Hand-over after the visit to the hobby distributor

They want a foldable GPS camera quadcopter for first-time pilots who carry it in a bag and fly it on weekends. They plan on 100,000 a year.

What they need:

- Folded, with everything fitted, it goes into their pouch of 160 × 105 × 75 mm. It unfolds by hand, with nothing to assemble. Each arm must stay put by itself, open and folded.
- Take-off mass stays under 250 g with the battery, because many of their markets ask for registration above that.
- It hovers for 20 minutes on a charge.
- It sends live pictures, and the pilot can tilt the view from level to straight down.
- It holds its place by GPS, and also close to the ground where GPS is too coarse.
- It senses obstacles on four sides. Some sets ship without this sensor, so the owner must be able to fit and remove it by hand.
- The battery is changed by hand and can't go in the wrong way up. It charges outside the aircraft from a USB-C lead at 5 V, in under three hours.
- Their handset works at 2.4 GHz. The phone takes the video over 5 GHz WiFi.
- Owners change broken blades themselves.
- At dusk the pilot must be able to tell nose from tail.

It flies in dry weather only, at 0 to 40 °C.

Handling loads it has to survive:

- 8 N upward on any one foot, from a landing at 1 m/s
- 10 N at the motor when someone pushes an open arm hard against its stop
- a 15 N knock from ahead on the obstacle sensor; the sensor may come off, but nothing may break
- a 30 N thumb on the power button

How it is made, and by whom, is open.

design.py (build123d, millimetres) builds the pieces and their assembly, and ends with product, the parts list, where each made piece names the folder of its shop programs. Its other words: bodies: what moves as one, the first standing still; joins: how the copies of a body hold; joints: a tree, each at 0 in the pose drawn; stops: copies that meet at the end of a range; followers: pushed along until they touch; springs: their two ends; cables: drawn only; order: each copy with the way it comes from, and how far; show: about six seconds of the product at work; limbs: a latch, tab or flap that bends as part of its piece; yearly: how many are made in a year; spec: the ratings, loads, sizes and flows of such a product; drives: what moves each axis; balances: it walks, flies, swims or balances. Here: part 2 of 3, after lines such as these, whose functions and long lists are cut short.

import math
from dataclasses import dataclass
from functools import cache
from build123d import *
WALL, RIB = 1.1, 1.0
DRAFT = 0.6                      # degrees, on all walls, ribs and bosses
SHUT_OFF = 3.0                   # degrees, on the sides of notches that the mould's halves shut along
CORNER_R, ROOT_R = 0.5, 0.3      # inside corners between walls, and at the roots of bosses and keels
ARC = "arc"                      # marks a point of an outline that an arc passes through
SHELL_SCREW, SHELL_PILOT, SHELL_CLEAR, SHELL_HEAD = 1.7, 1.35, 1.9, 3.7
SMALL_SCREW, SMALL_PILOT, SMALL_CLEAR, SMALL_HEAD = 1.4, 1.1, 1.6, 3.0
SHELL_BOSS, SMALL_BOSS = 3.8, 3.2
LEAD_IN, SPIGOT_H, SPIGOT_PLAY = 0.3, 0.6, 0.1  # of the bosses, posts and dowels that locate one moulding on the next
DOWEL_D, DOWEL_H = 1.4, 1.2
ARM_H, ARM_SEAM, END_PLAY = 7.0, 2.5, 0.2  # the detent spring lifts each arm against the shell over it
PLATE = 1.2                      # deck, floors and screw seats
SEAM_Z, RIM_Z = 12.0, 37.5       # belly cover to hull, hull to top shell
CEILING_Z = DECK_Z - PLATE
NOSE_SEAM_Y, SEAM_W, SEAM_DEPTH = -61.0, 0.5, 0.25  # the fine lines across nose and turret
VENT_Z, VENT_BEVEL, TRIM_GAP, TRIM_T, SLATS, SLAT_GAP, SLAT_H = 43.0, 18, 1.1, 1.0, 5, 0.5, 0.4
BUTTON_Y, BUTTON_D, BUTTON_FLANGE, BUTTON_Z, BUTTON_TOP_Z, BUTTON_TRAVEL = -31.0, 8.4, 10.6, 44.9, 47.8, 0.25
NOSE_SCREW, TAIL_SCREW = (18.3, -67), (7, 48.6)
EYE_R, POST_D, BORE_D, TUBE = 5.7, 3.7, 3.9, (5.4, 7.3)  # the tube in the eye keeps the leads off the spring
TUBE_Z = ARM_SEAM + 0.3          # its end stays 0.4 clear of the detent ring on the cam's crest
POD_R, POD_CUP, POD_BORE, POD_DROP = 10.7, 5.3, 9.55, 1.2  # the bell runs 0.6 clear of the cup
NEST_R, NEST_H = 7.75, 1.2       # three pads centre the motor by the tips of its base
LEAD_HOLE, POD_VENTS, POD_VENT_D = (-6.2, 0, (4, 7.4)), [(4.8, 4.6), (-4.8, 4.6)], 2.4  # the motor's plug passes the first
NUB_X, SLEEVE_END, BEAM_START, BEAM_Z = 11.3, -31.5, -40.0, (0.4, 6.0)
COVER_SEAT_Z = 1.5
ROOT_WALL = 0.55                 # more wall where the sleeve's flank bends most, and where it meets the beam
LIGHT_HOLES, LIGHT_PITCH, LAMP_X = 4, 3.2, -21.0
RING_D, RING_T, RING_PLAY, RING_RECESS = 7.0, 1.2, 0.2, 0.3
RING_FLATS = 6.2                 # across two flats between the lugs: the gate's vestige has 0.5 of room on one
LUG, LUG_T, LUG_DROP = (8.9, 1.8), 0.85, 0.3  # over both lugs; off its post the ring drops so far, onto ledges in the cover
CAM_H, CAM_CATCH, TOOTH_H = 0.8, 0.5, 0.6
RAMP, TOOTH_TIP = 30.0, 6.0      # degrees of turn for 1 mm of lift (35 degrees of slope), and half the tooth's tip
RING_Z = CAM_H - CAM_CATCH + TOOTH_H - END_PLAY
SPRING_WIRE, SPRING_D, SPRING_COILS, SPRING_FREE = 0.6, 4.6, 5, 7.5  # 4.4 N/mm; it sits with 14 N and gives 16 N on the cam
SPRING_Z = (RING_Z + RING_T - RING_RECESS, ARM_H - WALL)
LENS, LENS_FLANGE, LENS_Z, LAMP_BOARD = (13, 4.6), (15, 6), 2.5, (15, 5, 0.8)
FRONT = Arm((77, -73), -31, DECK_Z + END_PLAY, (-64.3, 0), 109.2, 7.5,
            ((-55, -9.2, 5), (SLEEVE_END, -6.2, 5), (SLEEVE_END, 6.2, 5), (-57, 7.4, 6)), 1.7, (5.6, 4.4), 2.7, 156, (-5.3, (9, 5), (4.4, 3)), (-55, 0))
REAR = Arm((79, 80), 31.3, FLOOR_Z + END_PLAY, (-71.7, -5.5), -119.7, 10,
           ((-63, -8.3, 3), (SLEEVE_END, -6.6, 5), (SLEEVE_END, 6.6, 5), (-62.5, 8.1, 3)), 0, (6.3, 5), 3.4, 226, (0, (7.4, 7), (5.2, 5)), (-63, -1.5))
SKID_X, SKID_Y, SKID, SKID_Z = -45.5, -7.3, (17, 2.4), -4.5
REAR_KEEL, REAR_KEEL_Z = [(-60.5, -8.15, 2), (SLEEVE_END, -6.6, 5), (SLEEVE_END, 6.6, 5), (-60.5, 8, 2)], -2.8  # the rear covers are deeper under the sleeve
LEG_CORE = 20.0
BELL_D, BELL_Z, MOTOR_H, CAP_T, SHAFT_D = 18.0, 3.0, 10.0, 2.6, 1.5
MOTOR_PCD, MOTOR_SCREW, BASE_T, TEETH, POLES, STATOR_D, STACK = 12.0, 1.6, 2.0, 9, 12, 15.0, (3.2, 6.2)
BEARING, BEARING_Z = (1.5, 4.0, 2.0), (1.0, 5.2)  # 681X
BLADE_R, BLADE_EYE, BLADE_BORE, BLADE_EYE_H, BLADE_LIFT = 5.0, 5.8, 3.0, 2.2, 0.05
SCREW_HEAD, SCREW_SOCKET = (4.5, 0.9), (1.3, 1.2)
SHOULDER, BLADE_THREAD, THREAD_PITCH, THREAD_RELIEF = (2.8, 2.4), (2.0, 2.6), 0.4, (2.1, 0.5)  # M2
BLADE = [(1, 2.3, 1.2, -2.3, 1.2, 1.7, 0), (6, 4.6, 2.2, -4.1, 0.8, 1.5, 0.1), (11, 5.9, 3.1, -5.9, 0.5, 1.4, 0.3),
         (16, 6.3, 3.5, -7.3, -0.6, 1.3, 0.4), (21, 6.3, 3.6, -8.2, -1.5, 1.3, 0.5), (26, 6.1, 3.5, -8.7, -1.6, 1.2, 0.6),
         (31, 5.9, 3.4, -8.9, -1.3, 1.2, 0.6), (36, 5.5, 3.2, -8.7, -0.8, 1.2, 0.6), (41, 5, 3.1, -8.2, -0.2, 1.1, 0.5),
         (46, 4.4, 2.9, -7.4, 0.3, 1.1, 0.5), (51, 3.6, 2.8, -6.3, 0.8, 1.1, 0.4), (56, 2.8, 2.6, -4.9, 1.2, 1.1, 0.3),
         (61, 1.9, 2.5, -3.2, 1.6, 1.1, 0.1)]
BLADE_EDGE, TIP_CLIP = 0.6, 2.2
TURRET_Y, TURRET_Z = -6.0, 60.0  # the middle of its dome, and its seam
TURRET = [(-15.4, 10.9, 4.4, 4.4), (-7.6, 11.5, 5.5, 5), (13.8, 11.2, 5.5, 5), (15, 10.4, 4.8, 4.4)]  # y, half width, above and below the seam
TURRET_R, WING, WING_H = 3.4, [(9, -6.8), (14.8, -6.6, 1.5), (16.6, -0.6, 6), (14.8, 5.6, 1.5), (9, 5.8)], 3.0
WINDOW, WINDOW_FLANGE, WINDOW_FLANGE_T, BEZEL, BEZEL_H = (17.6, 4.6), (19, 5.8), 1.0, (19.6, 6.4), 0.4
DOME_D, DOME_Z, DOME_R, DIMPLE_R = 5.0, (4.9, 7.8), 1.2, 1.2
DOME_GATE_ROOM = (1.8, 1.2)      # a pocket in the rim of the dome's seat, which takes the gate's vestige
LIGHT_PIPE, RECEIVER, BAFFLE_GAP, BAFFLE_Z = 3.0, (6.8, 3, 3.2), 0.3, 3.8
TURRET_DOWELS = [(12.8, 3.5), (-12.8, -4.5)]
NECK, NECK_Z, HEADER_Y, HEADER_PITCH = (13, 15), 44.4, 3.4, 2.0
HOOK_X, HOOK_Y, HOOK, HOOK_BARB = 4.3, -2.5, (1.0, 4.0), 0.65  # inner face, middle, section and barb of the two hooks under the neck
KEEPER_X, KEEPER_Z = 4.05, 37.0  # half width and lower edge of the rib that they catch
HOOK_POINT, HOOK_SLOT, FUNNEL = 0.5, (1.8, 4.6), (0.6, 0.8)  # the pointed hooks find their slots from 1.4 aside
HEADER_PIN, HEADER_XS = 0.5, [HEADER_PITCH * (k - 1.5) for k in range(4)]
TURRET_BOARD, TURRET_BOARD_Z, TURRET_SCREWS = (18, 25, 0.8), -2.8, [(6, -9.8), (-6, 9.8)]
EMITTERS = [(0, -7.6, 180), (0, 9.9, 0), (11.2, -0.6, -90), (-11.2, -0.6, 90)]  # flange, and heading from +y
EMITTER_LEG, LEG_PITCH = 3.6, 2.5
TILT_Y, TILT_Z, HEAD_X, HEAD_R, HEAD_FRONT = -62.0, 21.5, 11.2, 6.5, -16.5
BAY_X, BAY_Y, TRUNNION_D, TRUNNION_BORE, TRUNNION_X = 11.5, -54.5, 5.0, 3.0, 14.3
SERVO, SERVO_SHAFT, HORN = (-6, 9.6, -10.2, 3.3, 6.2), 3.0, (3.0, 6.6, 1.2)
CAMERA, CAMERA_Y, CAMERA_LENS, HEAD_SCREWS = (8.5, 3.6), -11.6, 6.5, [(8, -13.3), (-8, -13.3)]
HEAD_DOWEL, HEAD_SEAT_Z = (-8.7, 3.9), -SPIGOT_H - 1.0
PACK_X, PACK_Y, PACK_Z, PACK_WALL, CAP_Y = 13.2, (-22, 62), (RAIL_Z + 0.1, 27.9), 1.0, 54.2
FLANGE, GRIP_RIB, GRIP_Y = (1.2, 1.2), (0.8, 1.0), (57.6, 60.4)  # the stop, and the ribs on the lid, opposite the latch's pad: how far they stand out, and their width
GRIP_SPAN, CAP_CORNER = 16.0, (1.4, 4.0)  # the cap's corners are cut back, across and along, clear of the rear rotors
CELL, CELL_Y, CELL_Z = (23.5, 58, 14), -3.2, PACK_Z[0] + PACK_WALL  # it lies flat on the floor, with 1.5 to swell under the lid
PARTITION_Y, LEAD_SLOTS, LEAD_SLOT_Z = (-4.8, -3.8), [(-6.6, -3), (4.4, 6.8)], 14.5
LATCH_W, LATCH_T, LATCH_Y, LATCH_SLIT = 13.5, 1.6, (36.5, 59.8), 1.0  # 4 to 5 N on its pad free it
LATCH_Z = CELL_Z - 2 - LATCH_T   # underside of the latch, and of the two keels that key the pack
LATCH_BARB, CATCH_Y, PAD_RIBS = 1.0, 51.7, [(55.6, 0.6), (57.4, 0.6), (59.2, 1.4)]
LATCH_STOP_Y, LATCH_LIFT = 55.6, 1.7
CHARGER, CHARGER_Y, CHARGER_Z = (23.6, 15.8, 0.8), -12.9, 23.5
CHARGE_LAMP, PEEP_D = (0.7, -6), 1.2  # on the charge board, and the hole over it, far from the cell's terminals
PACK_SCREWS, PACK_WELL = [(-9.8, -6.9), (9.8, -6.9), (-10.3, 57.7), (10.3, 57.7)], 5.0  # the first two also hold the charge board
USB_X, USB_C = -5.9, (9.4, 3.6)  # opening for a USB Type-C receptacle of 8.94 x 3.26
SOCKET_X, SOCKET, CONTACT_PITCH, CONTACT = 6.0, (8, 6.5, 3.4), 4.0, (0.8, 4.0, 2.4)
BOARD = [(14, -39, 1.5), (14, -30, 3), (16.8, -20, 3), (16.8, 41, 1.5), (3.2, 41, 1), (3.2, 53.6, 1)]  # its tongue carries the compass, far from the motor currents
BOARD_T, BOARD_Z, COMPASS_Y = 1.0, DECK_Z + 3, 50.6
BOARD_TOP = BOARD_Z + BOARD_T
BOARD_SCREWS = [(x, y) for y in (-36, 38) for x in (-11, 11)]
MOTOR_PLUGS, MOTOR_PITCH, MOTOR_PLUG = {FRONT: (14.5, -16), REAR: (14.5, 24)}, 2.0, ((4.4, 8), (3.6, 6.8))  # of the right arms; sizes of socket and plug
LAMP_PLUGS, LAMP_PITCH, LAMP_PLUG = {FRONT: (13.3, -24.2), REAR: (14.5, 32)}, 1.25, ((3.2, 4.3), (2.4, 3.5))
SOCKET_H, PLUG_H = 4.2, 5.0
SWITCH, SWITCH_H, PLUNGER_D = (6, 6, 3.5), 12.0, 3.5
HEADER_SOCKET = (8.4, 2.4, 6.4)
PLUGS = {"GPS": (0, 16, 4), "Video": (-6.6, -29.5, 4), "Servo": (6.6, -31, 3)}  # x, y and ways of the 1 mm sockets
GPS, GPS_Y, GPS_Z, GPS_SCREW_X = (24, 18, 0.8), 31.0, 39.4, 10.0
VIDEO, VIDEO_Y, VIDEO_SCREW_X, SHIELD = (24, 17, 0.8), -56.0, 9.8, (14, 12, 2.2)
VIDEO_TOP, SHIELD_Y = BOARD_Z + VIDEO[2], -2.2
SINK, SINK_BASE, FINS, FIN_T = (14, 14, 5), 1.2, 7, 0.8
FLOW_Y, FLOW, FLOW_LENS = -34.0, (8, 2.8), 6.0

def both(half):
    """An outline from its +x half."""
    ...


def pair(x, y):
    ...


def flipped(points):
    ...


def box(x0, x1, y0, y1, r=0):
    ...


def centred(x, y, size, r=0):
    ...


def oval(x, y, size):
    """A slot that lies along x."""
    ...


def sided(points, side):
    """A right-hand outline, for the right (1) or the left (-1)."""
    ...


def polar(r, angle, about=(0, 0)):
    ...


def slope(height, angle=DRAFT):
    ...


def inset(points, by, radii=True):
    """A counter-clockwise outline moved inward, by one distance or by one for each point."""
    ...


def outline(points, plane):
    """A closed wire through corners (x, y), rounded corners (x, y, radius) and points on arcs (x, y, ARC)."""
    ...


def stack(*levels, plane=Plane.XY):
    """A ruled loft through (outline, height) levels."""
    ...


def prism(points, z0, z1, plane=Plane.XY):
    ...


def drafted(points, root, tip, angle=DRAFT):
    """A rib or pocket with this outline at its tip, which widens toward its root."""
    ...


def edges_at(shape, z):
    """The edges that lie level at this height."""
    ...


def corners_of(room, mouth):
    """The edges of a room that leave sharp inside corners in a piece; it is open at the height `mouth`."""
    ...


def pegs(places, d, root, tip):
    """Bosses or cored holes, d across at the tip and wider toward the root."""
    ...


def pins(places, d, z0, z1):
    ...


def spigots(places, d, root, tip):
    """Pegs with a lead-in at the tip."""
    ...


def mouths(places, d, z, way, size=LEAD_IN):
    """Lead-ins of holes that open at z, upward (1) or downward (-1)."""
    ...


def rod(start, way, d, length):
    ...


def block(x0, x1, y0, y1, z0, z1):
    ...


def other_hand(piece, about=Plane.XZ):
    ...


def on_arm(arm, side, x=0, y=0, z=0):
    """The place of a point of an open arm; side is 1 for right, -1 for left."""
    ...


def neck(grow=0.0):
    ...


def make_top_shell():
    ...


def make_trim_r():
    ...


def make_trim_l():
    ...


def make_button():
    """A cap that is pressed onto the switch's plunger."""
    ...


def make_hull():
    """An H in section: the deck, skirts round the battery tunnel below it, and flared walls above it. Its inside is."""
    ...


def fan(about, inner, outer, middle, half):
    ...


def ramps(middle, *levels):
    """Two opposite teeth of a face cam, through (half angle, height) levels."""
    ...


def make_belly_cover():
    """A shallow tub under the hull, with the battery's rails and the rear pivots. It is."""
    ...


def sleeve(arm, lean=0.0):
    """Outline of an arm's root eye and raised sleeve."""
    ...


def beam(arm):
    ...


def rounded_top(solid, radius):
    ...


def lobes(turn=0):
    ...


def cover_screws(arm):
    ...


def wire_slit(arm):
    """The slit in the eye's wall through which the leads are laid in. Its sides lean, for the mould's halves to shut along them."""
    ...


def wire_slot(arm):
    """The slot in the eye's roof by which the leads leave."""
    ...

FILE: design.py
@cache
def arm_piece(arm):
    """The right arm: a channel that is open below, with the root eye at one end and the motor's cup at the other."""
    cup = arm.seat + POD_CUP
    extra = [0, 0, 0, ROOT_WALL * (arm is FRONT), ROOT_WALL, ROOT_WALL, ROOT_WALL * (arm is REAR)]
    with BuildPart() as room:
        add(stack(*[(inset(sleeve(arm, arm.lean * lean), [wall + more for more in extra]), z)
                    for lean, wall, z in ((-0.2, WALL - 0.05, ARM_SEAM - 0.6), (0.8, WALL, ARM_H - WALL - 0.4), (1, WALL + 0.4, ARM_H - WALL))]))
        add([drafted(inset(beam(arm), WALL), ARM_SEAM - 1, BEAM_Z[1] - WALL), *pegs([(0, 0)], 2 * (POD_R - WALL - 0.15), ARM_SEAM - 2, arm.seat - PLATE)])
        add([drafted(centred(LAMP_X + x, 0, (1.6, WALL)), ARM_H, LENS_Z + LAMP_BOARD[2]) for x in (-6.6, 6.6)], mode=Mode.SUBTRACT)
        add(pegs([arm.pivot], TUBE[1], ARM_H, TUBE_Z), mode=Mode.SUBTRACT)
    with BuildPart() as piece:
        add(rounded_top(stack((sleeve(arm), ARM_SEAM), (inset(sleeve(arm, arm.lean), slope(ARM_H)), ARM_H)), 1.3))
        add(rounded_top(Solid.extrude_taper(Face(outline(beam(arm), Plane.XY.offset(ARM_SEAM))), (0, 0, BEAM_Z[1] - ARM_SEAM), 2 * DRAFT), 0.8))
        add(Solid.make_cone(POD_R, POD_R - slope(cup - ARM_SEAM), cup - ARM_SEAM, Plane((0, 0, ARM_SEAM))))
        add(room.part, mode=Mode.SUBTRACT)
        add(spigots(cover_screws(arm)[:2], SMALL_BOSS, ARM_H - 0.5, ARM_SEAM))
        add(Solid.make_cone(SMALL_BOSS / 2, SMALL_BOSS / 2 - 0.2, ARM_H - ARM_SEAM + 0.5, Plane((NUB_X, 0, ARM_SEAM))))
        add(pegs([(0, 0)], 2 * POD_BORE, cup + 1, arm.seat), mode=Mode.SUBTRACT)
        add([stack(*[(fan((0, 0), NEST_R + lead, POD_BORE + 0.3, angle, 9), arm.seat + z) for lead, z in ((0, -0.2), (0.01, NEST_H - 0.4), (0.4, NEST_H))]) for angle in (0, 120, 240)])
        add([*pegs(cover_screws(arm), SMALL_PILOT, ARM_SEAM - 1, ARM_H - 1), *pegs([arm.pivot], TUBE[0], ARM_SEAM - 1, SPRING_Z[1])], mode=Mode.SUBTRACT)
        add([*pegs([arm.pivot], BORE_D, SPRING_Z[1] - 0.5, ARM_H + 0.2), *mouths([arm.pivot], TUBE[0], TUBE_Z, -1, LEAD_IN / 2)], mode=Mode.SUBTRACT)
        add([wire_slot(arm), wire_slit(arm)], mode=Mode.SUBTRACT)
        through = arm.seat - PLATE - 0.3, arm.seat + 0.1  # holes for the motor's screws, shaft end, leads and cooling air
        add([*pegs(lobes(), MOTOR_SCREW + 0.2, *through), *pegs([(0, 0)], 4, *through), drafted(centred(*LEAD_HOLE, 0.8), *through),
             *pegs(lobes(60)[::2], 3.4, *through)], mode=Mode.SUBTRACT)
        with BuildSketch(Plane.XY.offset(BEAM_Z[1] - WALL - 0.3)):  # light holes
            with Locations((LAMP_X, 0)), GridLocations(LIGHT_PITCH, 2 * arm.holes_y, LIGHT_HOLES, 2):
                SlotOverall(1.8, 1)
        extrude(amount=2, mode=Mode.SUBTRACT)
    return piece.part


@cache
def cover_piece(arm):
    """The right arm's cover, with the lamp's window and the foot. It keys the detent ring and shuts it into the eye with its spring."""
    y, root, tip = arm.foot
    screws, ledge = cover_screws(arm), RING_Z + RING_T - LUG_T - LUG_DROP

    def tray(points, z):
        return stack((inset(points, 0.5), z), (inset(points, 0.03), z + 0.5), (points, ARM_SEAM))

    def leg(wall, *heights):
        return stack(*[(oval(0, y, [a + (a - b) * z / arm.z - 2 * wall for a, b in zip(root, tip)]), z) for z in heights])

    with BuildPart() as room:
        add([prism(inset(sleeve(arm), WALL), WALL, ARM_SEAM + 1), prism(inset(beam(arm), WALL), BEAM_Z[0] + WALL, ARM_SEAM + 2),
             *pegs([(0, 0)], 2 * (POD_R - WALL - 0.1), ARM_SEAM + 3, WALL - POD_DROP)])
        if arm is REAR:
            add(drafted(inset(REAR_KEEL, WALL + 0.35), ARM_SEAM, REAR_KEEL_Z + WALL))
            add(drafted(centred(SLEEVE_END - 2, 0, (3, SMALL_HEAD + 1.2)), REAR_KEEL_Z, BEAM_Z[0] + WALL), mode=Mode.SUBTRACT)  # ties the outer boss to the keel's end
        add([*pegs([arm.pivot], 2 * EYE_R - 0.5, 0, 6), *pegs(screws[:2], SMALL_HEAD + 2.2, REAR_KEEL_Z, ARM_SEAM), *pegs(screws[2:], SMALL_HEAD + 2.5, -1, 6)], mode=Mode.SUBTRACT)
    with BuildPart() as cover:
        with BuildSketch(Plane.XZ):
            Polygon((0, -POD_DROP), (POD_R - 0.8, -POD_DROP), (POD_R - 0.05, 0.2 - POD_DROP + 0.6), (POD_R, ARM_SEAM), (0, ARM_SEAM), align=None)
        revolve(axis=Axis.Z)
        add([tray(sleeve(arm), 0), tray(beam(arm), BEAM_Z[0]), *pegs(screws[2:], SMALL_BOSS + 0.2, ARM_SEAM, COVER_SEAT_Z)])
        if arm is REAR:  # keel and skid
            add(stack((inset(REAR_KEEL, 0.6), REAR_KEEL_Z), (inset(REAR_KEEL, 0.2), REAR_KEEL_Z + 0.5), (inset(REAR_KEEL, 0.12), WALL - 0.2)))
            with BuildSketch(Plane.XY.offset(ARM_SEAM)):
                with Locations((SKID_X, SKID_Y)):
                    SlotOverall(*SKID, rotation=3)
            extrude(amount=SKID_Z - ARM_SEAM, taper=DRAFT)
        add(leg(0, -0.5, -POD_DROP - 0.3, -arm.z))
        add(room.part, mode=Mode.SUBTRACT)
        add(leg(1.05, 0.5, max(WALL - arm.z, -LEG_CORE)), mode=Mode.SUBTRACT)
        with BuildSketch(Plane.XY.offset(ARM_SEAM)):  # collars round the arm's bosses
            with Locations(*screws[:2]):
                Circle(SMALL_HEAD / 2 + 1.05)
                Circle((SMALL_BOSS + SPIGOT_PLAY) / 2, mode=Mode.SUBTRACT)
        extrude(amount=SPIGOT_H + LEAD_IN)
        add([*pegs(screws, SMALL_HEAD, SKID_Z, COVER_SEAT_Z), *pegs([arm.pivot], RING_D + RING_PLAY, ARM_SEAM + 0.5, -0.5)], mode=Mode.SUBTRACT)
        add([*pegs(screws, SMALL_CLEAR, 0, 3), *mouths([arm.pivot], RING_D + RING_PLAY, 0, -1), *pins(POD_VENTS, POD_VENT_D, -POD_DROP - 0.2, 0.5),
             drafted(centred(*arm.pivot, (LUG[0] + RING_PLAY, LUG[1] + RING_PLAY / 2)), ARM_SEAM + 0.5, ledge),
             prism(centred(LAMP_X, 0, (LENS[0] + 0.2, LENS[1] + 0.2), 1.1), -1, 2)], mode=Mode.SUBTRACT)
    return cover.part


def make_front_arm_r():
    return arm_piece(FRONT)


def make_front_arm_l():
    return other_hand(arm_piece(FRONT))


def make_rear_arm_r():
    return arm_piece(REAR)


def make_rear_arm_l():
    return other_hand(arm_piece(REAR))


def make_front_cover_r():
    return cover_piece(FRONT)


def make_front_cover_l():
    return other_hand(cover_piece(FRONT))


def make_rear_cover_r():
    return cover_piece(REAR)


def make_rear_cover_l():
    return other_hand(cover_piece(REAR))


def make_detent_ring():
    """Two lugs turn it with the arm, and it slides on the post."""
    bore = BORE_D + 0.15
    with BuildPart() as ring:
        with BuildSketch():
            Circle(RING_D / 2)
            Rectangle(LUG[0], RING_FLATS, mode=Mode.INTERSECT)
        extrude(amount=RING_T)
        with BuildSketch(Plane.XY.offset(RING_T)):
            RectangleRounded(*LUG, 0.3)
        extrude(amount=-LUG_T)
        add(ramps(0, *[(TOOTH_TIP + (TOOTH_H + z) * RAMP, z) for z in (0.1, -TOOTH_H)]))
        with BuildSketch(Plane.XY.offset(RING_T)):  # the spring's seat
            Circle(TUBE[0] / 2)
        extrude(amount=-RING_RECESS, mode=Mode.SUBTRACT)
        add(pins([(0, 0)], bore, -2, 2), mode=Mode.SUBTRACT)
    return ring.part


def make_detent_spring():
    """As fitted, with its end coils closed and ground."""
    length, closed = SPRING_Z[1] - SPRING_Z[0], SPRING_WIRE + 0.04
    pitch = (length - 2 * closed) / (SPRING_COILS - 2)

    def height(turns):
        active = min(max(turns - 1, 0), SPRING_COILS - 2)
        return active * pitch + (turns - active) * closed

    with BuildPart() as spring:
        with BuildLine() as coil:
            Spline([(*polar(SPRING_D / 2, 30 * k), height(k / 12)) for k in range(12 * SPRING_COILS + 1)])
        with BuildSketch(Plane(coil.line @ 0, z_dir=coil.line % 0)):
            Circle(SPRING_WIRE / 2)
        sweep()
        Box(2 * SPRING_D, 2 * SPRING_D, length, align=(Align.CENTER, Align.CENTER, Align.MIN), mode=Mode.INTERSECT)
    return spring.part


def make_lamp_lens():
    """A clear tray under the lamp board."""
    with BuildPart() as lens:
        with BuildSketch():
            RectangleRounded(*LENS_FLANGE, 1)
        extrude(amount=-1)
        with BuildSketch(Plane.XY.offset(-1)):
            RectangleRounded(*LENS, 1)
        extrude(amount=-1.4)
        with BuildSketch():
            RectangleRounded(LENS[0] - 2, LENS[1] - 2, 0.4)
        extrude(amount=-1.3, mode=Mode.SUBTRACT)
    return lens.part


def circuit_board(size, holes=(), d=SMALL_CLEAR, r=1.0):
    with BuildPart() as board:
        with BuildSketch():
            RectangleRounded(*size[:2], r)
            if holes:
                with Locations(*holes):
                    Circle(d / 2, mode=Mode.SUBTRACT)
        extrude(amount=size[2])
    return board.part


def make_blue_lamp_board():
    return circuit_board(LAMP_BOARD)


def make_red_lamp_board():
    return circuit_board(LAMP_BOARD)


# ================================================================ motor 1503, bought complete; z = 0 on its seat
def make_motor_stator():
    """Three-lobed base, bearing tube and nine-tooth core."""
    with BuildPart() as stator:
        with BuildSketch():
            Circle(3.6)
            with PolarLocations(MOTOR_PCD / 4, 3):
                SlotCenterToCenter(MOTOR_PCD / 2, 3.4)
            with Locations(*lobes()):
                Circle(MOTOR_SCREW / 2, mode=Mode.SUBTRACT)
        extrude(amount=BASE_T)
        add(pins([(0, 0)], 5.6, 0, BEARING_Z[1] + BEARING[2]))
        with BuildSketch(Plane.XY.offset(STACK[0])):
            Circle(STATOR_D / 2)
            Circle(STATOR_D / 2 - 0.6, mode=Mode.SUBTRACT)
            with PolarLocations(STATOR_D / 2, TEETH, start_angle=180 / TEETH):
                Rectangle(3, 1.2, mode=Mode.SUBTRACT)
            with PolarLocations(5, TEETH):
                Rectangle(4.2, 1.2)
            Circle(3.7)
        extrude(amount=STACK[1] - STACK[0])
        add([*pins([(0, 0)], 3.2, 0, MOTOR_H), *pins([(0, 0)], BEARING[1], 0, BEARING_Z[0] + BEARING[2]), *pins([(0, 0)], BEARING[1], BEARING_Z[1], MOTOR_H)], mode=Mode.SUBTRACT)
    return stator.part


def make_motor_winding():
    """Nine coils, and the ring of wire that links them."""
    height = STACK[1] - STACK[0]
    with BuildPart() as coil:
        with BuildSketch(Plane.YZ.offset(4.1)):
            with Locations((0, sum(STACK) / 2)):
                RectangleRounded(2.7, height + 1.8, 1.1)
                Rectangle(1.2, height, mode=Mode.SUBTRACT)
        extrude(amount=2.6)
    with BuildPart() as winding:
        with PolarLocations(0, TEETH):
            add(coil.part)
        with BuildSketch(Plane.XY.offset(STACK[0] - 0.7)):
            Circle(4.5)
            Circle(3.8, mode=Mode.SUBTRACT)
        extrude(amount=0.5)
    return winding.part


def make_motor_bearing():
    with BuildPart() as bearing:
        with BuildSketch():
            Circle(BEARING[1] / 2)
            Circle(BEARING[0] / 2 + 0.02, mode=Mode.SUBTRACT)
        extrude(amount=BEARING[2])
    return bearing.part


def make_motor_bell():
    """Spoked cap, flux ring, shaft and retaining clip."""
    r, cap, top = BELL_D / 2, MOTOR_H - CAP_T, BEARING_Z[1] + BEARING[2] + 0.05
    with BuildPart() as bell:
        with BuildSketch(Plane.XZ):
            Polygon((0, 0.2), (SHAFT_D / 2, 0.2), (SHAFT_D / 2, 0.55), (1.4, 0.55), (1.4, BEARING_Z[0] - 0.05), (SHAFT_D / 2, BEARING_Z[0] - 0.05),
                    (SHAFT_D / 2, top), (1.2, top), (1.2, cap), (r - 0.6, cap), (r - 0.6, BELL_Z), (r, BELL_Z), (r, MOTOR_H - 0.5), (r - 0.5, MOTOR_H),
                    (1.1, MOTOR_H), (SHAFT_D / 2, MOTOR_H - 0.3), (SHAFT_D / 2, MOTOR_H), (0, MOTOR_H), align=None)
        revolve(axis=Axis.Z)
        with BuildSketch(Plane.XY.offset(cap)) as windows:
            Circle(r - 1.9)
            Circle(2.7, mode=Mode.SUBTRACT)
            Rectangle(2.2, BELL_D, mode=Mode.SUBTRACT)
            Rectangle(BELL_D, 3.4, mode=Mode.SUBTRACT)
            fillet(windows.vertices(), 0.5)
            with Locations(*pair(BLADE_R, 0)):
                Circle(BLADE_THREAD[0] / 2)
        extrude(amount=CAP_T, mode=Mode.SUBTRACT)
        add(pins(pair(BLADE_R, 0), THREAD_RELIEF[0], MOTOR_H - THREAD_RELIEF[1], MOTOR_H), mode=Mode.SUBTRACT)
    return bell.part


def make_motor_magnets():
    """Twelve magnets on their spacer ring."""
    with BuildPart() as magnets:
        with BuildSketch(Plane.XY.offset(BELL_Z)):
            Circle(BELL_D / 2 - 0.6)
            Circle(STATOR_D / 2 + 0.2, mode=Mode.SUBTRACT)
        extrude(amount=4.2)
        with BuildSketch(Plane.XY.offset(BELL_Z)):
            with PolarLocations(BELL_D / 2 - 1, POLES):
                Rectangle(2, 0.9)
        extrude(amount=3.7, mode=Mode.SUBTRACT)
    return magnets.part


# ================================================================ blades; z = 0 on the bell
def aerofoil(x, y0, z0, y1, z1, thickness, camber):
    e, y, z = BLADE_EDGE / 2, (y0 + y1) / 2, (z0 + z1) / 2 + camber
    return Wire([Edge.make_line((x, y0, z0 - e), (x, y0, z0 + e)), Edge.make_spline([(x, y0, z0 + e), (x, y, z + thickness / 2), (x, y1, z1 + e)], parameters=[0, 0.5, 1]),
                 Edge.make_line((x, y1, z1 + e), (x, y1, z1 - e)), Edge.make_spline([(x, y1, z1 - e), (x, y, z - thickness / 2), (x, y0, z0 - e)], parameters=[0, 0.5, 1])])


@cache
def make_blade_a():
    """Turns counter-clockwise, seen from above."""
    tip, back = BLADE[-1][0], BLADE[-1][3]
    with BuildPart() as blade:
        add(Solid.make_loft([aerofoil(*row) for row in BLADE]))
        add(prism([(tip - 2 * TIP_CLIP, back - 1.5 * TIP_CLIP), (tip + 2, back - 1.5 * TIP_CLIP), (tip + 2, back + TIP_CLIP + 2), (tip - TIP_CLIP / 2, back + TIP_CLIP / 4)], -3, 5), mode=Mode.SUBTRACT)
        add(pins([(0, 0)], BLADE_EYE, BLADE_LIFT, BLADE_LIFT + BLADE_EYE_H))
        add(pins([(0, 0)], BLADE_BORE, -1, 4), mode=Mode.SUBTRACT)
    return blade.part


def make_blade_b():
    return other_hand(make_blade_a())


def blade_screw_profile(shank):
    r, h = SCREW_HEAD[0] / 2, SHOULDER[1]
    return [(0, -BLADE_THREAD[1]), (shank / 2 - 0.15, -BLADE_THREAD[1]), (shank / 2, 0.2 - BLADE_THREAD[1]), (shank / 2, 0), (SHOULDER[0] / 2, 0), (SHOULDER[0] / 2, h),
            (r, h), (r, h + SCREW_HEAD[1] - 0.2), (r - 0.2, h + SCREW_HEAD[1]), (0, h + SCREW_HEAD[1])]


def make_blade_screw():
    """M2 shoulder screw: it tightens on the bell and leaves the blade 0.2 of end play."""
    with BuildPart() as screw:
        with BuildSketch(Plane.XZ):
            Polygon(*blade_screw_profile(BLADE_THREAD[0]), align=None)
        revolve(axis=Axis.Z)
        with BuildSketch(Plane.XY.offset(SHOULDER[1] + SCREW_HEAD[1])):
            RegularPolygon(SCREW_SOCKET[0] / 2, 6, major_radius=False)
        extrude(amount=-SCREW_SOCKET[1], mode=Mode.SUBTRACT)
    return screw.part


# ================================================================ turret; z = 0 on its seam, under the dome
def turret_body(way, wall=0.0):
    """The upper (1) or lower (-1) half of the turret, or the room inside it."""
    front, (y, *sizes), *rest = TURRET
    seam = [(y + along * SEAM_W, *[size - deep * SEAM_DEPTH for size in sizes]) for along, deep in ((0, 0), (0.5, 1), (1, 0))]
    rows, levels = TURRET[:3] if wall else [front, *seam, *rest], []
    for y, half, above, below in rows:
        half, high, under = half - wall, (above if way > 0 else below) - wall, -bool(wall)
        section = [(-half, under), (half, under), (half - 0.1, high, TURRET_R - wall), (0.1 - half, high, TURRET_R - wall)]
        levels.append(([(p[0], way * p[1], *p[2:]) for p in section], -y))
    with BuildPart() as body:
        add(stack(*levels, plane=Plane.XZ))
        add(drafted(box(-20, 20, TURRET[0][0] + wall + 0.1, TURRET[-1][0] - 1.3 * wall - 0.1), -2 * way, 6 * way), mode=Mode.INTERSECT)
        for wing in (WING, flipped(WING)):
            solid = drafted(inset(wing, wall), -way * bool(wall) * 0.5, way * (WING_H - wall))
            add(solid if wall else solid.fillet(0.6, solid.faces().sort_by(Axis.Z)[-(way > 0)].edges()))
        if not wall:
            add(prism(oval(0, 0, BEZEL), -front[0] - 0.5, -front[0] + BEZEL_H, Plane.XZ) & block(-20, 20, -20, 0, *sorted((0, 6 * way))))
    return body.part

def turret_room(way):
    """The room inside a half, less the bosses of its dowels."""
    with BuildPart() as room:
        add(turret_body(way, WALL))
        add(pegs(TURRET_DOWELS, SMALL_BOSS, 6 * way, -2 * way), mode=Mode.SUBTRACT)
    return room.part


def dowels(places):
    return spigots(places, DOWEL_D, -0.2, DOWEL_H)


def dowel_holes(places):
    return pegs(places, DOWEL_D + SPIGOT_PLAY, -0.2, DOWEL_H + 0.4)


def turret_openings(reach=8.0):
    """The front window and the emitters' holes, all on the seam."""
    window = prism(oval(0, 0, WINDOW), -TURRET[0][0] - 2, -TURRET[0][0] + reach, Plane.XZ)
    return [window, *[Pos(x, y) * Rot(0, 0, heading) * rod((0, 2, 0), (0, 1, 0), 3.1, reach + 3) for x, y, heading in EMITTERS[1:]]]


def make_turret_top():
    board, hood = TURRET_BOARD_Z + TURRET_BOARD[2], inset(centred(0, 0, RECEIVER, 0.2), -BAFFLE_GAP)
    with BuildPart() as top:
        add(turret_body(1))
        add(turret_room(1), mode=Mode.SUBTRACT)
        add(pegs(TURRET_SCREWS, SMALL_BOSS, 4.6, board))
        add(drafted(inset(hood, -RIB), 4.6, board))  # the baffle that shades the receiver from the emitters
        add([*turret_openings(), drafted(hood, board - 0.5, BAFFLE_Z), *pegs(TURRET_SCREWS, SMALL_PILOT, TURRET_BOARD_Z, 3.6), *dowel_holes(TURRET_DOWELS)], mode=Mode.SUBTRACT)
        add([*pins([(0, 0)], DOME_D + SPIGOT_PLAY, DOME_Z[0], DOME_Z[1]), *pins([(0, 0)], LIGHT_PIPE + 0.3, 0, DOME_Z[1])], mode=Mode.SUBTRACT)
        add(drafted(centred(0, DOME_D / 2, DOME_GATE_ROOM, 0.3), DOME_Z[1], DOME_Z[0]), mode=Mode.SUBTRACT)
    return top.part


def make_turret_dome():
    """Dark PC that passes infrared. The 90 degree dimple mirrors level rays from all sides down its stem, onto the receiver; z = 0 on its seat."""
    top, foot = DOME_Z[1] - DOME_Z[0], TURRET_BOARD_Z + TURRET_BOARD[2] + RECEIVER[2] + 0.2 - DOME_Z[0]
    with BuildPart() as lens:
        with BuildSketch(Plane.XZ) as profile:
            Polygon((0, foot), (LIGHT_PIPE / 2 - slope(foot), foot), (LIGHT_PIPE / 2, 0), (DOME_D / 2, 0), (DOME_D / 2 - slope(top), top), (DIMPLE_R, top), (0, top - DIMPLE_R), align=None)
            fillet(profile.vertices().group_by(Axis.Y)[-1].sort_by(Axis.X)[-1], DOME_R)
        revolve(axis=Axis.Z)
    return lens.part


def barb_windows():
    """The ways through the neck's floor by which the mould's core reaches the barbs."""
    root, tip = NECK_Z - TURRET_Z + WALL + 0.5, KEEPER_Z - TURRET_Z - 0.7
    lean, half = slope(root - tip, SHUT_OFF), HOOK[1] / 2 - 0.45
    levels = ((box(HOOK_X - 0.85 - lean, HOOK_X + 0.15 + slope(root - tip), HOOK_Y - half - lean, HOOK_Y + half + lean), root), (box(HOOK_X - 0.85, HOOK_X + 0.15, HOOK_Y - half, HOOK_Y + half), tip))
    return [stack(*[(sided(points, side), z) for points, z in levels]) for side in (-1, 1)]


def make_turret_base():
    """The lower half, with the neck that plugs into the top shell. Its hooks catch by 0.4 and let go at about 3 N, so that a crash knocks it off. It is."""
    foot, floor, catch = NECK_Z - TURRET_Z, -TURRET[1][3], KEEPER_Z - TURRET_Z + HOOK_X - KEEPER_X - 0.1
    barb = [(HOOK_X + 0.1, catch + 0.1), (HOOK_X - HOOK_BARB, catch - HOOK_BARB), (HOOK_X - HOOK_BARB, catch - HOOK_BARB - 0.3), (HOOK_X + 0.1, catch - 1.8)]
    tip, hook = catch - 1.8, centred(HOOK_X + HOOK[0] / 2, HOOK_Y, HOOK)
    point = box(HOOK_X + 0.1, HOOK_X + HOOK[0] - HOOK_POINT + 0.1, HOOK_Y - HOOK[1] / 2 + HOOK_POINT, HOOK_Y + HOOK[1] / 2 - HOOK_POINT)
    with BuildPart() as base:
        add(turret_body(-1))
        add(stack((neck(slope(floor - foot)), floor + 0.9), (neck(), foot + 0.6), (neck(-0.6), foot)))
        add(turret_room(-1), mode=Mode.SUBTRACT)
        add(dowels(TURRET_DOWELS))
        add(drafted(neck(-WALL), -1, foot + WALL), mode=Mode.SUBTRACT)
        add(pegs(TURRET_SCREWS, SMALL_HEAD + 1.9, floor + 0.9, TURRET_BOARD_Z))
        add([*turret_openings(), *pegs(TURRET_SCREWS, SMALL_HEAD, floor - 1, TURRET_BOARD_Z - 1), prism(centred(0, HEADER_Y, (8.6, 2.6)), foot - 1, foot + 2)], mode=Mode.SUBTRACT)
        add([*pins(TURRET_SCREWS, SMALL_CLEAR, floor, 0), *barb_windows()], mode=Mode.SUBTRACT)
        add([stack((sided(inset(hook, -slope(foot - tip + 0.6)), side), foot + 0.6), (sided(hook, side), tip + 2 * HOOK_POINT), (sided(point, side), tip)) for side in (-1, 1)])
        add([prism(points, -HOOK_Y - 1.5, -HOOK_Y + 1.5, Plane.XZ) for points in (barb, flipped(barb))])
    return base.part


def make_turret_window():
    """Dark PC that passes infrared, with three lenses; z points forward from the wall's inner face."""
    with BuildPart() as window:
        with BuildSketch():
            SlotOverall(*WINDOW_FLANGE)
        extrude(amount=-WINDOW_FLANGE_T)
        with BuildSketch():
            SlotOverall(WINDOW[0] - 0.2, WINDOW[1] - 0.2)
        extrude(amount=0.5)
        with BuildSketch(Plane.XY.offset(0.5)):
            SlotOverall(5.6, 2.8)
            with Locations(*pair(5.9, 0)):
                Circle(1.4)
        extrude(amount=0.5, taper=30)
    return window.part


def make_turret_board():
    return circuit_board(TURRET_BOARD, TURRET_SCREWS)


def lamp_body(d, height):
    with BuildPart() as body:
        Cylinder(d / 2 + 0.4, 1, align=(Align.CENTER, Align.CENTER, Align.MIN))
        Cylinder(d / 2, height, align=(Align.CENTER, Align.CENTER, Align.MIN))
        fillet(body.edges().sort_by(Axis.Z)[-1], d / 2 - 0.1)
    return body.part


def make_ir_emitter():
    """A 3 mm diode that looks along +y, its legs bent down to the board."""
    drop = TURRET_BOARD_Z + TURRET_BOARD[2]
    with BuildPart() as emitter:
        add(Rot(-90, 0, 0) * lamp_body(3, 5.2))
        for x, _ in pair(LEG_PITCH / 2, 0):
            add([block(x - 0.25, x + 0.25, -EMITTER_LEG - 0.25, 0.1, -0.25, 0.25), block(x - 0.25, x + 0.25, -EMITTER_LEG - 0.25, -EMITTER_LEG + 0.25, drop, 0)])
    return emitter.part


def make_ir_receiver():
    """A 38 kHz receiver module that looks up, with its amplifier, filter and daylight rejection."""
    with BuildPart() as receiver:
        Box(*RECEIVER, align=(Align.CENTER, Align.CENTER, Align.MIN))
        chamfer(receiver.edges().group_by(Axis.Z)[-1], 0.5)
    return receiver.part


def header_holes(z0, z1):
    return [prism(centred(x, 0, (HEADER_PIN, HEADER_PIN)), z0, z1) for x in HEADER_XS]


def make_turret_header():
    """One of the two insulators of a four-way stacking header, 2 mm pitch."""
    with BuildPart() as header:
        Box(4 * HEADER_PITCH, HEADER_PITCH, HEADER_PITCH, align=(Align.CENTER, Align.CENTER, Align.MIN))
        add(header_holes(0, HEADER_PITCH), mode=Mode.SUBTRACT)
    return header.part


def make_header_pin():
    """z = 0 under the turret board."""
    with BuildPart() as pin:
        Box(HEADER_PIN, HEADER_PIN, TURRET_Z + TURRET_BOARD_Z - BOARD_TOP - 2.5, align=(Align.CENTER, Align.CENTER, Align.MAX))
    return pin.part


def make_turret_socket():
    with BuildPart() as socket:
        Box(*HEADER_SOCKET, align=(Align.CENTER, Align.CENTER, Align.MIN))
        add(header_holes(1.5, HEADER_SOCKET[2]), mode=Mode.SUBTRACT)
        add(mouths([(x, 0) for x in HEADER_XS], HEADER_PIN, HEADER_SOCKET[2], 1, 0.5), mode=Mode.SUBTRACT)
    return socket.part


# ================================================================ camera head; the origin lies on the tilt axis
def head_openings(reach=4.0):
    """Lens hole, servo shaft hole and the trunnion's bore, all on the seam."""
    return [rod((0, HEAD_FRONT + 1.2, 0), (0, -1, 0), CAMERA_LENS + 0.2, reach), rod((SERVO[1] + 0.2, 0, 0), (1, 0, 0), SERVO_SHAFT + 0.4, reach),
            rod((2 - HEAD_X, 0, 0), (-1, 0, 0), TRUNNION_BORE, reach + 3)]


def head_half():
    """The upper half of the camera's housing, before its screw bosses."""
    def body(wall):
        r, front, under = HEAD_R - wall, HEAD_FRONT + wall, -0.5 * bool(wall)
        side = [(front - 1, under), (r, under), *([(r, 0)] if wall else []), (*polar(r, 45), ARC), (0, r), (front - 1, r)]
        with BuildPart() as solid:
            add(prism(side, -15, 15, Plane.YZ))
            x = HEAD_X - wall - slope(HEAD_R)
            add(drafted([(-x, front + 0.1, 1.4 - wall), (x, front + 0.1, 1.4 - wall), (x, 9), (-x, 9)], -1, HEAD_R + 1), mode=Mode.INTERSECT)
            if not wall:
                chamfer(solid.faces().sort_by(Axis.Y)[0].edges().sort_by(Axis.Z)[-1], 0.6)
        return solid.part

    x0, x1, y0, y1, thick = SERVO
    with BuildPart() as room:  # with the ribs that nest servo and camera module
        add(body(WALL))
        add([*[drafted(box(x, x + RIB, y0 + 1, 0), HEAD_R, thick / 2) for x in (0, 7)], drafted(box(x0 - 0.1 - RIB, x0 - 0.1, y0 + 0.6, y0 + 2.6), HEAD_R, 1.5),
             drafted(box(1, 4, CAMERA_Y + 0.1, y0 - 0.1), HEAD_R, 1.5), drafted(box(1, 4, y1 + 0.1, HEAD_R), HEAD_R, 1.5),
             prism(box(-3, 3, HEAD_FRONT, CAMERA_Y - 1.2), CAMERA[0] / 2 + 0.05, HEAD_R), *pegs([HEAD_DOWEL], SMALL_BOSS, HEAD_R, -1),
             *[drafted(centred(1.25 * x, y - 1.8, (5.6, 5.4)), HEAD_R, -1) for x, y in HEAD_SCREWS]], mode=Mode.SUBTRACT)
    with BuildPart() as half:
        add(body(0))
        add(rod((0.5 - HEAD_X, 0, 0), (-1, 0, 0), TRUNNION_D, TRUNNION_X - HEAD_X + 0.5) & block(-20, 0, -5, 5, 0, 5))
        add(room.part, mode=Mode.SUBTRACT)
        add(head_openings(), mode=Mode.SUBTRACT)
    return half.part


def make_camera_top():
    with BuildPart() as top:
        add(head_half())
        add(spigots(HEAD_SCREWS, SMALL_BOSS, HEAD_R - 0.6, -SPIGOT_H))
        add([*pegs(HEAD_SCREWS, SMALL_PILOT, -1, HEAD_R - 1.5), *dowel_holes([HEAD_DOWEL])], mode=Mode.SUBTRACT)
    return top.part


def make_camera_base():
    with BuildPart() as base:
        add(other_hand(head_half(), Plane.XY))
        add([*pegs(HEAD_SCREWS, SMALL_HEAD + 2, 0.6 - HEAD_R, 0), *dowels([HEAD_DOWEL])])
        add([*pegs(HEAD_SCREWS, SMALL_HEAD, -HEAD_R - 1, HEAD_SEAT_Z), *pins(HEAD_SCREWS, SMALL_BOSS + SPIGOT_PLAY, -SPIGOT_H, 1)], mode=Mode.SUBTRACT)
        add(pins(HEAD_SCREWS, SMALL_CLEAR, -2, 1), mode=Mode.SUBTRACT)
    return base.part


def make_camera_module():
    """It looks along z, from its back at z = 0."""
    length = CAMERA_Y - HEAD_FRONT + 0.2
    with BuildPart() as module:
        Box(CAMERA[0], CAMERA[0], CAMERA[1], align=(Align.CENTER, Align.CENTER, Align.MIN))
        add(pins([(0, 0)], CAMERA_LENS, 0, length))
        add(Solid.make_cone(1.2, 2.4, 0.8, Plane((0, 0, length - 0.8))), mode=Mode.SUBTRACT)
    return module.part


def make_servo_case():
    x0, x1, y0, y1, thick = SERVO
    with BuildPart() as case:
        add(block(x0, x1, y0, y1, -thick / 2, thick / 2))
        fillet(case.edges().filter_by(Axis.X), 0.5)
        add(rod((x1, 0, 0), (-1, 0, 0), SERVO_SHAFT + 0.06, 4), mode=Mode.SUBTRACT)
    return case.part


def make_servo_output():
    """The output shaft with its horn, which the hull's ribs keep from turning."""
    width, length, thick = HORN
    with BuildPart() as output:
        add([rod((SERVO[1] - 3.95, 0, 0), (1, 0, 0), SERVO_SHAFT, 7), rod((HEAD_X + 0.15, 0, 0), (1, 0, 0), TRUNNION_D + 0.1, TRUNNION_X - HEAD_X)])
        add(prism([(-width / 2, 0), (width / 2, 0), (width / 2, length, 1), (-width / 2, length, 1)], TRUNNION_X - thick + 0.15, TRUNNION_X + 0.15, Plane.YZ))
    return output.part


# ================================================================ battery
def cap_corner():
    return [(PACK_X, PACK_Y[1] - CAP_CORNER[1]), (PACK_X - CAP_CORNER[0], PACK_Y[1])]


def pack_outline():
    """With the flange that stops on the hull, and behind it the tapered cap."""
    out, width = FLANGE
    flange = [(PACK_X, CAP_Y), (PACK_X + out, CAP_Y), (PACK_X + out, CAP_Y + width), (PACK_X, CAP_Y + width)]
    return both([(PACK_X - 0.5, PACK_Y[0]), (PACK_X, PACK_Y[0] + 1.2), *flange, *cap_corner()])


def pack_room():
    wall = PACK_WALL + slope(PACK_Z[1] - PACK_Z[0])
    return inset(both([(PACK_X, PACK_Y[0]), *cap_corner()]), wall)


def pack_notches(reach=1.0):
    """Openings for the USB-C receptacle and the power socket, which the lid closes from above."""
    return [drafted(box(x - w / 2, x + w / 2, PACK_Y[0] - reach, PACK_Y[0] + 2), PACK_Z[1] + 1, CHARGER_Z + CHARGER[2] - 0.1, SHUT_OFF) for x, w in ((USB_X, USB_C[0]), (SOCKET_X, SOCKET[0] + 0.2))]


def latch_window():
    """The opening in the floor into which the latch lifts."""
    half = LATCH_W / 2 + LATCH_SLIT
    window = drafted(box(-half, half, LATCH_Y[0] - ROOT_R, LATCH_Y[1] + LATCH_SLIT - 0.1), CELL_Z + CORNER_R + 0.1, LATCH_Z + LATCH_T)
    return window.fillet(ROOT_R, [edges_at(window, LATCH_Z + LATCH_T).sort_by(Axis.Y)[0]])


def make_battery_case():
    """It has no slots near the charge board, so that nothing reaches the cell's terminals."""
    (z0, z1), (root, tip), half, barb = PACK_Z, LATCH_Y, LATCH_W / 2, CATCH_Y - 0.15
    pad = [p for y, high in PAD_RIBS for p in ((y - 0.6, LATCH_Z), (y - 0.5, LATCH_Z - high), (y + 0.4, LATCH_Z - high), (y + 0.6, LATCH_Z))]
    with BuildPart() as room:
        add(drafted(pack_room(), z1 + 1, CELL_Z))
        add(drafted(box(-14, 14, *PARTITION_Y), z0, z1 - 0.3), mode=Mode.SUBTRACT)  # it keeps the charger's warmth off the cell
        fillet([edge for edge in corners_of(room.solid(), z1 + 1) if edge.bounding_box().min.Z < CELL_Z + 1], CORNER_R)
        add([*pegs(PACK_SCREWS, PACK_WELL, z0, CHARGER_Z), *[drafted(box(*xs, CHARGER_Y - 4.6, CHARGER_Y - 3.7), z0, CHARGER_Z) for xs in ((-14, -11), (11, 14))]], mode=Mode.SUBTRACT)
        add([drafted(box(*xs, PARTITION_Y[0] - 0.5, PARTITION_Y[1] + 0.5), z1, LEAD_SLOT_Z) for xs in LEAD_SLOTS])
    with BuildPart() as case:
        add(stack((inset(pack_outline(), slope(z1 - z0)), z0), (pack_outline(), z1)))
        with BuildSketch(Plane.YZ):  # the latch: root, barb and ribbed pad
            Polygon((root - 2, z0 + 0.2), (root - 1.9, LATCH_Z), (barb - 2.6, LATCH_Z), (barb - 0.4, LATCH_Z - LATCH_BARB), (barb, LATCH_Z - LATCH_BARB), (barb, LATCH_Z), *pad,
                    (tip, LATCH_Z + LATCH_T), (root + 1, LATCH_Z + LATCH_T), (root + 1, z0 + 0.2), align=None)
        extrude(amount=half, both=True)
        with BuildSketch(Plane.YZ.offset(half - PLATE)) as keel:
            Polygon((PACK_Y[0] + 0.4, z0 + 0.2), (PACK_Y[0] + 0.5, LATCH_Z + 0.6), (PACK_Y[0] + 1.5, LATCH_Z), (root - 1, LATCH_Z), (root - 1, z0 + 0.2), align=None)
        mirror(extrude(keel.sketch, amount=PLATE, dir=(1, 0, 0)), about=Plane.YZ)
        fillet([edge for edge in edges_at(case.part, z0) if abs(edge.center().X) < half + 0.1 and edge.length > 2 * LATCH_W + 1], ROOT_R)  # roots of the keels
        add(room.part, mode=Mode.SUBTRACT)
        add([*pack_notches(), latch_window(), *pegs(PACK_SCREWS, SMALL_HEAD, z0 - 1, CHARGER_Z - PACK_WALL)], mode=Mode.SUBTRACT)
        add(pins(PACK_SCREWS, SMALL_CLEAR, z0, z1), mode=Mode.SUBTRACT)
    return case.part


def make_battery_lid():
    z, x = PACK_Z[1], PACK_X - PACK_WALL - RIB / 2 - SPIGOT_PLAY
    bosses = [(PACK_SCREWS[:2], CHARGER_Z + CHARGER[2] - z), (PACK_SCREWS[2:], CHARGER_Z - z)]
    lips = [*[centred(*at, (RIB, 5)) for at in pair(x, CHARGER_Y - 1)], centred(0, PACK_Y[1] - PACK_X + x, (10, RIB))]
    with BuildPart() as lid:
        add(prism(pack_outline(), 0, PACK_WALL))
        add([stack((lip, 0.2), (lip, -1.2), (inset(lip, LEAD_IN), -1.2 - LEAD_IN)) for lip in lips])  # they locate it in the case
        add([drafted(centred(0, y, (GRIP_SPAN, GRIP_RIB[1])), PACK_WALL / 2, PACK_WALL + GRIP_RIB[0]) for y in GRIP_Y])
        add(drafted(centred(0, LATCH_STOP_Y, (8, RIB)), 0.5, LATCH_Z + LATCH_T + LATCH_LIFT - z))  # the latch stops on this post, before it is overstrained or touches the cell
        for places, tip in bosses:
            add(pegs(places, SMALL_BOSS, 0.5, tip))
            add(pegs(places, SMALL_PILOT, tip - 0.5, 0.1), mode=Mode.SUBTRACT)
        add(pins([(CHARGE_LAMP[0], CHARGER_Y + CHARGE_LAMP[1])], PEEP_D, 0, PACK_WALL), mode=Mode.SUBTRACT)
    return lid.part


def make_cell():
    with BuildPart() as cell:
        Box(*CELL, align=(Align.CENTER, Align.MIN, Align.MIN))
        fillet(cell.edges().filter_by(Axis.Y), 1.5)
    return cell.part


def make_charge_board():
    return circuit_board(CHARGER, [(x, y - CHARGER_Y) for x, y in PACK_SCREWS[:2]], r=0.5)


def contacts(*rows):
    """The two blades, or their slots, through rows (y, more on each side, more above and below)."""
    return [stack(*[(centred(x, SOCKET[2] / 2, (CONTACT[0] + 2 * wider, CONTACT[2] + 2 * higher)), -y) for y, wider, higher in rows], plane=Plane.XZ) for x, _ in pair(CONTACT_PITCH / 2, 0)]


def make_battery_socket():
    """y = 0 at its mouth, z = 0 on the charge board."""
    with BuildPart() as socket:
        Box(*SOCKET, align=(Align.CENTER, Align.MIN, Align.MIN))
        add(contacts((0, 0.6, 0.3), (0.7, 0.04, 0.15), (CONTACT[1] + 0.5, 0.04, 0.15)), mode=Mode.SUBTRACT)
    return socket.part


def make_battery_plug():
    """Two blades on a post that hangs under the main board; y = 0 at its face."""
    with BuildPart() as plug:
        add(block(-SOCKET[0] / 2, SOCKET[0] / 2, -CONTACT[1], 0, 0, BOARD_Z - CHARGER_Z - CHARGER[2]))
        add(contacts((-1, 0, 0), (CONTACT[1] - 0.6, 0, 0), (CONTACT[1], -0.25, -0.4)))
    return plug.part


# ================================================================ boards, modules and screws
def make_main_board():
    with BuildPart() as board:
        add(prism(both(BOARD), 0, BOARD_T))
        add(pins(BOARD_SCREWS, SMALL_CLEAR, 0, BOARD_T), mode=Mode.SUBTRACT)
    return board.part


def make_switch_body():
    with BuildPart() as body:
        Box(*SWITCH, align=(Align.CENTER, Align.CENTER, Align.MIN))
        add(pins([(0, 0)], PLUNGER_D + 0.1, SWITCH[2] - 1 - BUTTON_TRAVEL, SWITCH[2]), mode=Mode.SUBTRACT)
    return body.part


def make_switch_plunger():
    with BuildPart() as plunger:
        add(pins([(0, 0)], PLUNGER_D, SWITCH[2] - 1, SWITCH_H))
    return plunger.part


def mated(socket, plug):
    """An upright socket with its keyed plug in it."""
    with BuildPart() as connector:
        for size, height in ((socket, SOCKET_H), (plug, PLUG_H)):
            Box(*size, height, align=(Align.CENTER, Align.CENTER, Align.MIN))
    return connector.part


def signal_plug(ways):
    """1 mm pitch; the row lies along x."""
    return mated((ways + 2, 2.9), (ways + 1, 2))


def make_motor_plug():
    return mated(*MOTOR_PLUG)


def make_lamp_plug():
    return mated(*LAMP_PLUG)


def make_camera_plug():
    return signal_plug(4)


def make_gps_plug():
    return signal_plug(PLUGS["GPS"][2])


def make_video_plug():
    return signal_plug(PLUGS["Video"][2])


def make_servo_plug():
    return signal_plug(PLUGS["Servo"][2])


def make_gps_module():
    """A 15 mm ceramic patch above, the shielded receiver below."""
    with BuildPart() as module:
        add(circuit_board(GPS, pair(GPS_SCREW_X, 0)))
        add([prism(centred(0, 0, (15, 15), 1.5), GPS[2], GPS[2] + 4), prism(centred(0, 0, (14, 14), 0.5), -1.8, 0)])
    return module.part


def make_video_module():
    with BuildPart() as module:
        add(circuit_board(VIDEO, pair(VIDEO_SCREW_X, 0)))
        add(prism(centred(0, SHIELD_Y, SHIELD, 0.5), VIDEO[2], VIDEO[2] + SHIELD[2]))
    return module.part


def make_heat_sink():
    """It sticks on the video module's shield, in the air that rises through the deck."""
    with BuildPart() as sink:
        Box(*SINK[:2], SINK_BASE, align=(Align.CENTER, Align.CENTER, Align.MIN))
        with GridLocations((SINK[0] - FIN_T) / (FINS - 1), 0, FINS, 1):
            Box(FIN_T, *SINK[1:], align=(Align.CENTER, Align.CENTER, Align.MIN))
    return sink.part


def make_flow_camera():
    with BuildPart() as camera:
        Box(FLOW[0], FLOW[0], FLOW[1], align=(Align.CENTER, Align.CENTER, Align.MIN))
        add([*pins([(0, 0)], FLOW_LENS, -PLATE, 0), prism(centred(0, 0, (12, 12), 1), FLOW[1], FLOW[1] + 0.8)])
        add(Solid.make_cone(2.2, 1, 0.7, Plane((0, 0, -PLATE))), mode=Mode.SUBTRACT)
    return camera.part


def pan_screw(d, length, head, height, point):
    with BuildPart() as screw:
        with BuildSketch(Plane.XZ):
            Polygon((0, -length), (point[0] / 2, -length), (d / 2, point[1] - length), (d / 2, 0), (head / 2, 0), (head / 2, 0.55 * height), (0.34 * head, height), (0, height), align=None)
        revolve(axis=Axis.Z)
        with BuildSketch(Plane.XY.offset(height)):
            Rectangle(0.5 * head, 0.12 * head)
            Rectangle(0.12 * head, 0.5 * head)
        extrude(amount=-0.5 * height, mode=Mode.SUBTRACT)
    return screw.part


def tapping_screw(d, length):
    return pan_screw(d, length, 1.9 * d, 0.83 * d, (0.3, 0.8 * d))


def make_motor_screw():
    return pan_screw(MOTOR_SCREW, 3, 3.2, 1.3, (1.2, 0.2))


# ================================================================ places
CORNERS = [(FRONT, -1), (FRONT, 1), (REAR, -1), (REAR, 1)]
CORNER_NAMES = ["front left", "front right", "rear left", "rear right"]
ROTOR_ANGLES = [95, 41, 151, 129]                                   # of each bell's first blade screw, at rest
BLADE_SWINGS = [(-26, 102), (84, -53), (127, 51), (28, -64)]        # of its two blades, from straight out
HANDS = [1, -1, -1, 1]                                              # 1 takes A blades, -1 takes B blades
DOWN = Rot(180, 0, 0)
TURRET_AT, HEAD_AT = Pos(0, TURRET_Y, TURRET_Z), Pos(0, TILT_Y, TILT_Z)
SOCKET_Z = CHARGER_Z + CHARGER[2]


def plug_at(plugs, arm, side):
    return side * plugs[arm][0], plugs[arm][1]


def pad_at(arm, side, n):
    """Contacts of an arm's two plugs: three phases, then the lamp's minus and plus, in a row toward its pivot."""
    (x, y), along = plug_at(MOTOR_PLUGS if n < 3 else LAMP_PLUGS, arm, side), MOTOR_PITCH * (n - 1) if n < 3 else LAMP_PITCH * (n - 3.5)
    return x, y + math.copysign(1, y) * along


def rotor_at(k):
    arm, side = CORNERS[k]
    return Pos(side * arm.motor[0], arm.motor[1], arm.z + arm.seat) * Rot(0, 0, ROTOR_ANGLES[k])


def blade_at(k, n):
    return rotor_at(k) * Rot(0, 0, 180 * n) * Pos(BLADE_R, 0, MOTOR_H) * Rot(0, 0, BLADE_SWINGS[k][n])


if __name__ == "__main__":
    stator, winding, bearing, bell, magnets = make_motor_stator(), make_motor_winding(), make_motor_bearing(), make_motor_bell(), make_motor_magnets()
    blade_a, blade_b, blade_screw, motor_screw = make_blade_a(), make_blade_b(), make_blade_screw(), make_motor_screw()
    ring, lens, blue, red, emitter = make_detent_ring(), make_lamp_lens(), make_blue_lamp_board(), make_red_lamp_board(), make_ir_emitter()
    pivot_screw, nose_screw, tail_screw = (tapping_screw(SHELL_SCREW, length) for length in (13, 10, 6))
    header, header_pin, spring = make_turret_header(), make_header_pin(), make_detent_spring()
    motor_plug, lamp_plug, camera_plug = make_motor_plug(), make_lamp_plug(), make_camera_plug()
    small_screw, housing_screw = tapping_screw(SMALL_SCREW, 4), tapping_screw(SMALL_SCREW, 5)
    assembly = Compound(children=[
        Pos() * make_hull(),  # Hull-1
        Pos() * make_belly_cover(),  # Belly cover-1
        Pos() * make_top_shell(),  # Top shell-1
        Pos(0, 0, VENT_Z) * make_trim_l(),  # Trim L-1
        Pos(0, 0, VENT_Z) * make_trim_r(),  # Trim R-1
        Pos(0, BUTTON_Y, BUTTON_Z) * make_button(),  # Button-1
        on_arm(FRONT, -1) * make_front_arm_l(),  # Front arm L-1
        on_arm(FRONT, 1) * make_front_arm_r(),  # Front arm R-1
        on_arm(REAR, -1) * make_rear_arm_l(),  # Rear arm L-1
        on_arm(REAR, 1) * make_rear_arm_r(),  # Rear arm R-1
        on_arm(FRONT, -1) * make_front_cover_l(),  # Front cover L-1
        on_arm(FRONT, 1) * make_front_cover_r(),  # Front cover R-1
        on_arm(REAR, -1) * make_rear_cover_l(),  # Rear cover L-1
        on_arm(REAR, 1) * make_rear_cover_r(),  # Rear cover R-1
        *[on_arm(arm, side, *arm.pivot, RING_Z) * ring for arm, side in CORNERS],  # Detent ring
        *[on_arm(arm, side, *arm.pivot, SPRING_Z[0]) * spring for arm, side in CORNERS],  # Detent spring
        *[on_arm(arm, side, LAMP_X, 0, LENS_Z) * lens for arm, side in CORNERS],  # Lamp lens
        *[on_arm(FRONT, side, LAMP_X, 0, LENS_Z + LAMP_BOARD[2]) * DOWN * blue for side in (-1, 1)],  # Blue lamp board
        *[on_arm(REAR, side, LAMP_X, 0, LENS_Z + LAMP_BOARD[2]) * DOWN * red for side in (-1, 1)],  # Red lamp board
        *[on_arm(arm, side, z=arm.seat) * stator for arm, side in CORNERS],  # Motor stator
        *[on_arm(arm, side, z=arm.seat) * winding for arm, side in CORNERS],  # Motor winding
        *[on_arm(arm, side, z=arm.seat + z) * bearing for arm, side in CORNERS for z in BEARING_Z],  # Motor bearing
        *[rotor_at(k) * bell for k in range(4)],  # Motor bell
        *[rotor_at(k) * magnets for k in range(4)],  # Motor magnets
        *[blade_at(k, n) * blade_a for k in range(4) if HANDS[k] > 0 for n in (0, 1)],  # Blade A
        *[blade_at(k, n) * blade_b for k in range(4) if HANDS[k] < 0 for n in (0, 1)],  # Blade B
        *[blade_at(k, n) * blade_screw for k in range(4) for n in (0, 1)],  # Blade screw
        *[on_arm(arm, side, *at, arm.seat - PLATE) * DOWN * motor_screw for arm, side in CORNERS for at in lobes()],  # Motor screw
        *[on_arm(arm, side, *at, COVER_SEAT_Z) * DOWN * small_screw for arm, side in CORNERS for at in cover_screws(arm)],  # Cover screw
        *[on_arm(arm, side, *arm.pivot, -END_PLAY - PLATE) * DOWN * pivot_screw for arm, side in CORNERS],  # Pivot screw
        *[Pos(*at, CEILING_Z - PLATE) * DOWN * nose_screw for at in pair(*NOSE_SCREW)],  # Nose screw
        *[Pos(*at, RIM_Z - 0.6 - PLATE) * DOWN * tail_screw for at in pair(*TAIL_SCREW)],  # Tail screw
        Pos(0, 0, BOARD_Z) * make_main_board(),  # Main board-1
        *[Pos(*at, BOARD_TOP) * small_screw for at in BOARD_SCREWS],  # Board screw
        Pos(0, BUTTON_Y, BOARD_TOP) * make_switch_body(),  # Switch body-1
        Pos(0, BUTTON_Y, BOARD_TOP) * make_switch_plunger(),  # Switch plunger-1
        Pos(0, TURRET_Y + HEADER_Y, BOARD_TOP) * make_turret_socket(),  # Turret socket-1
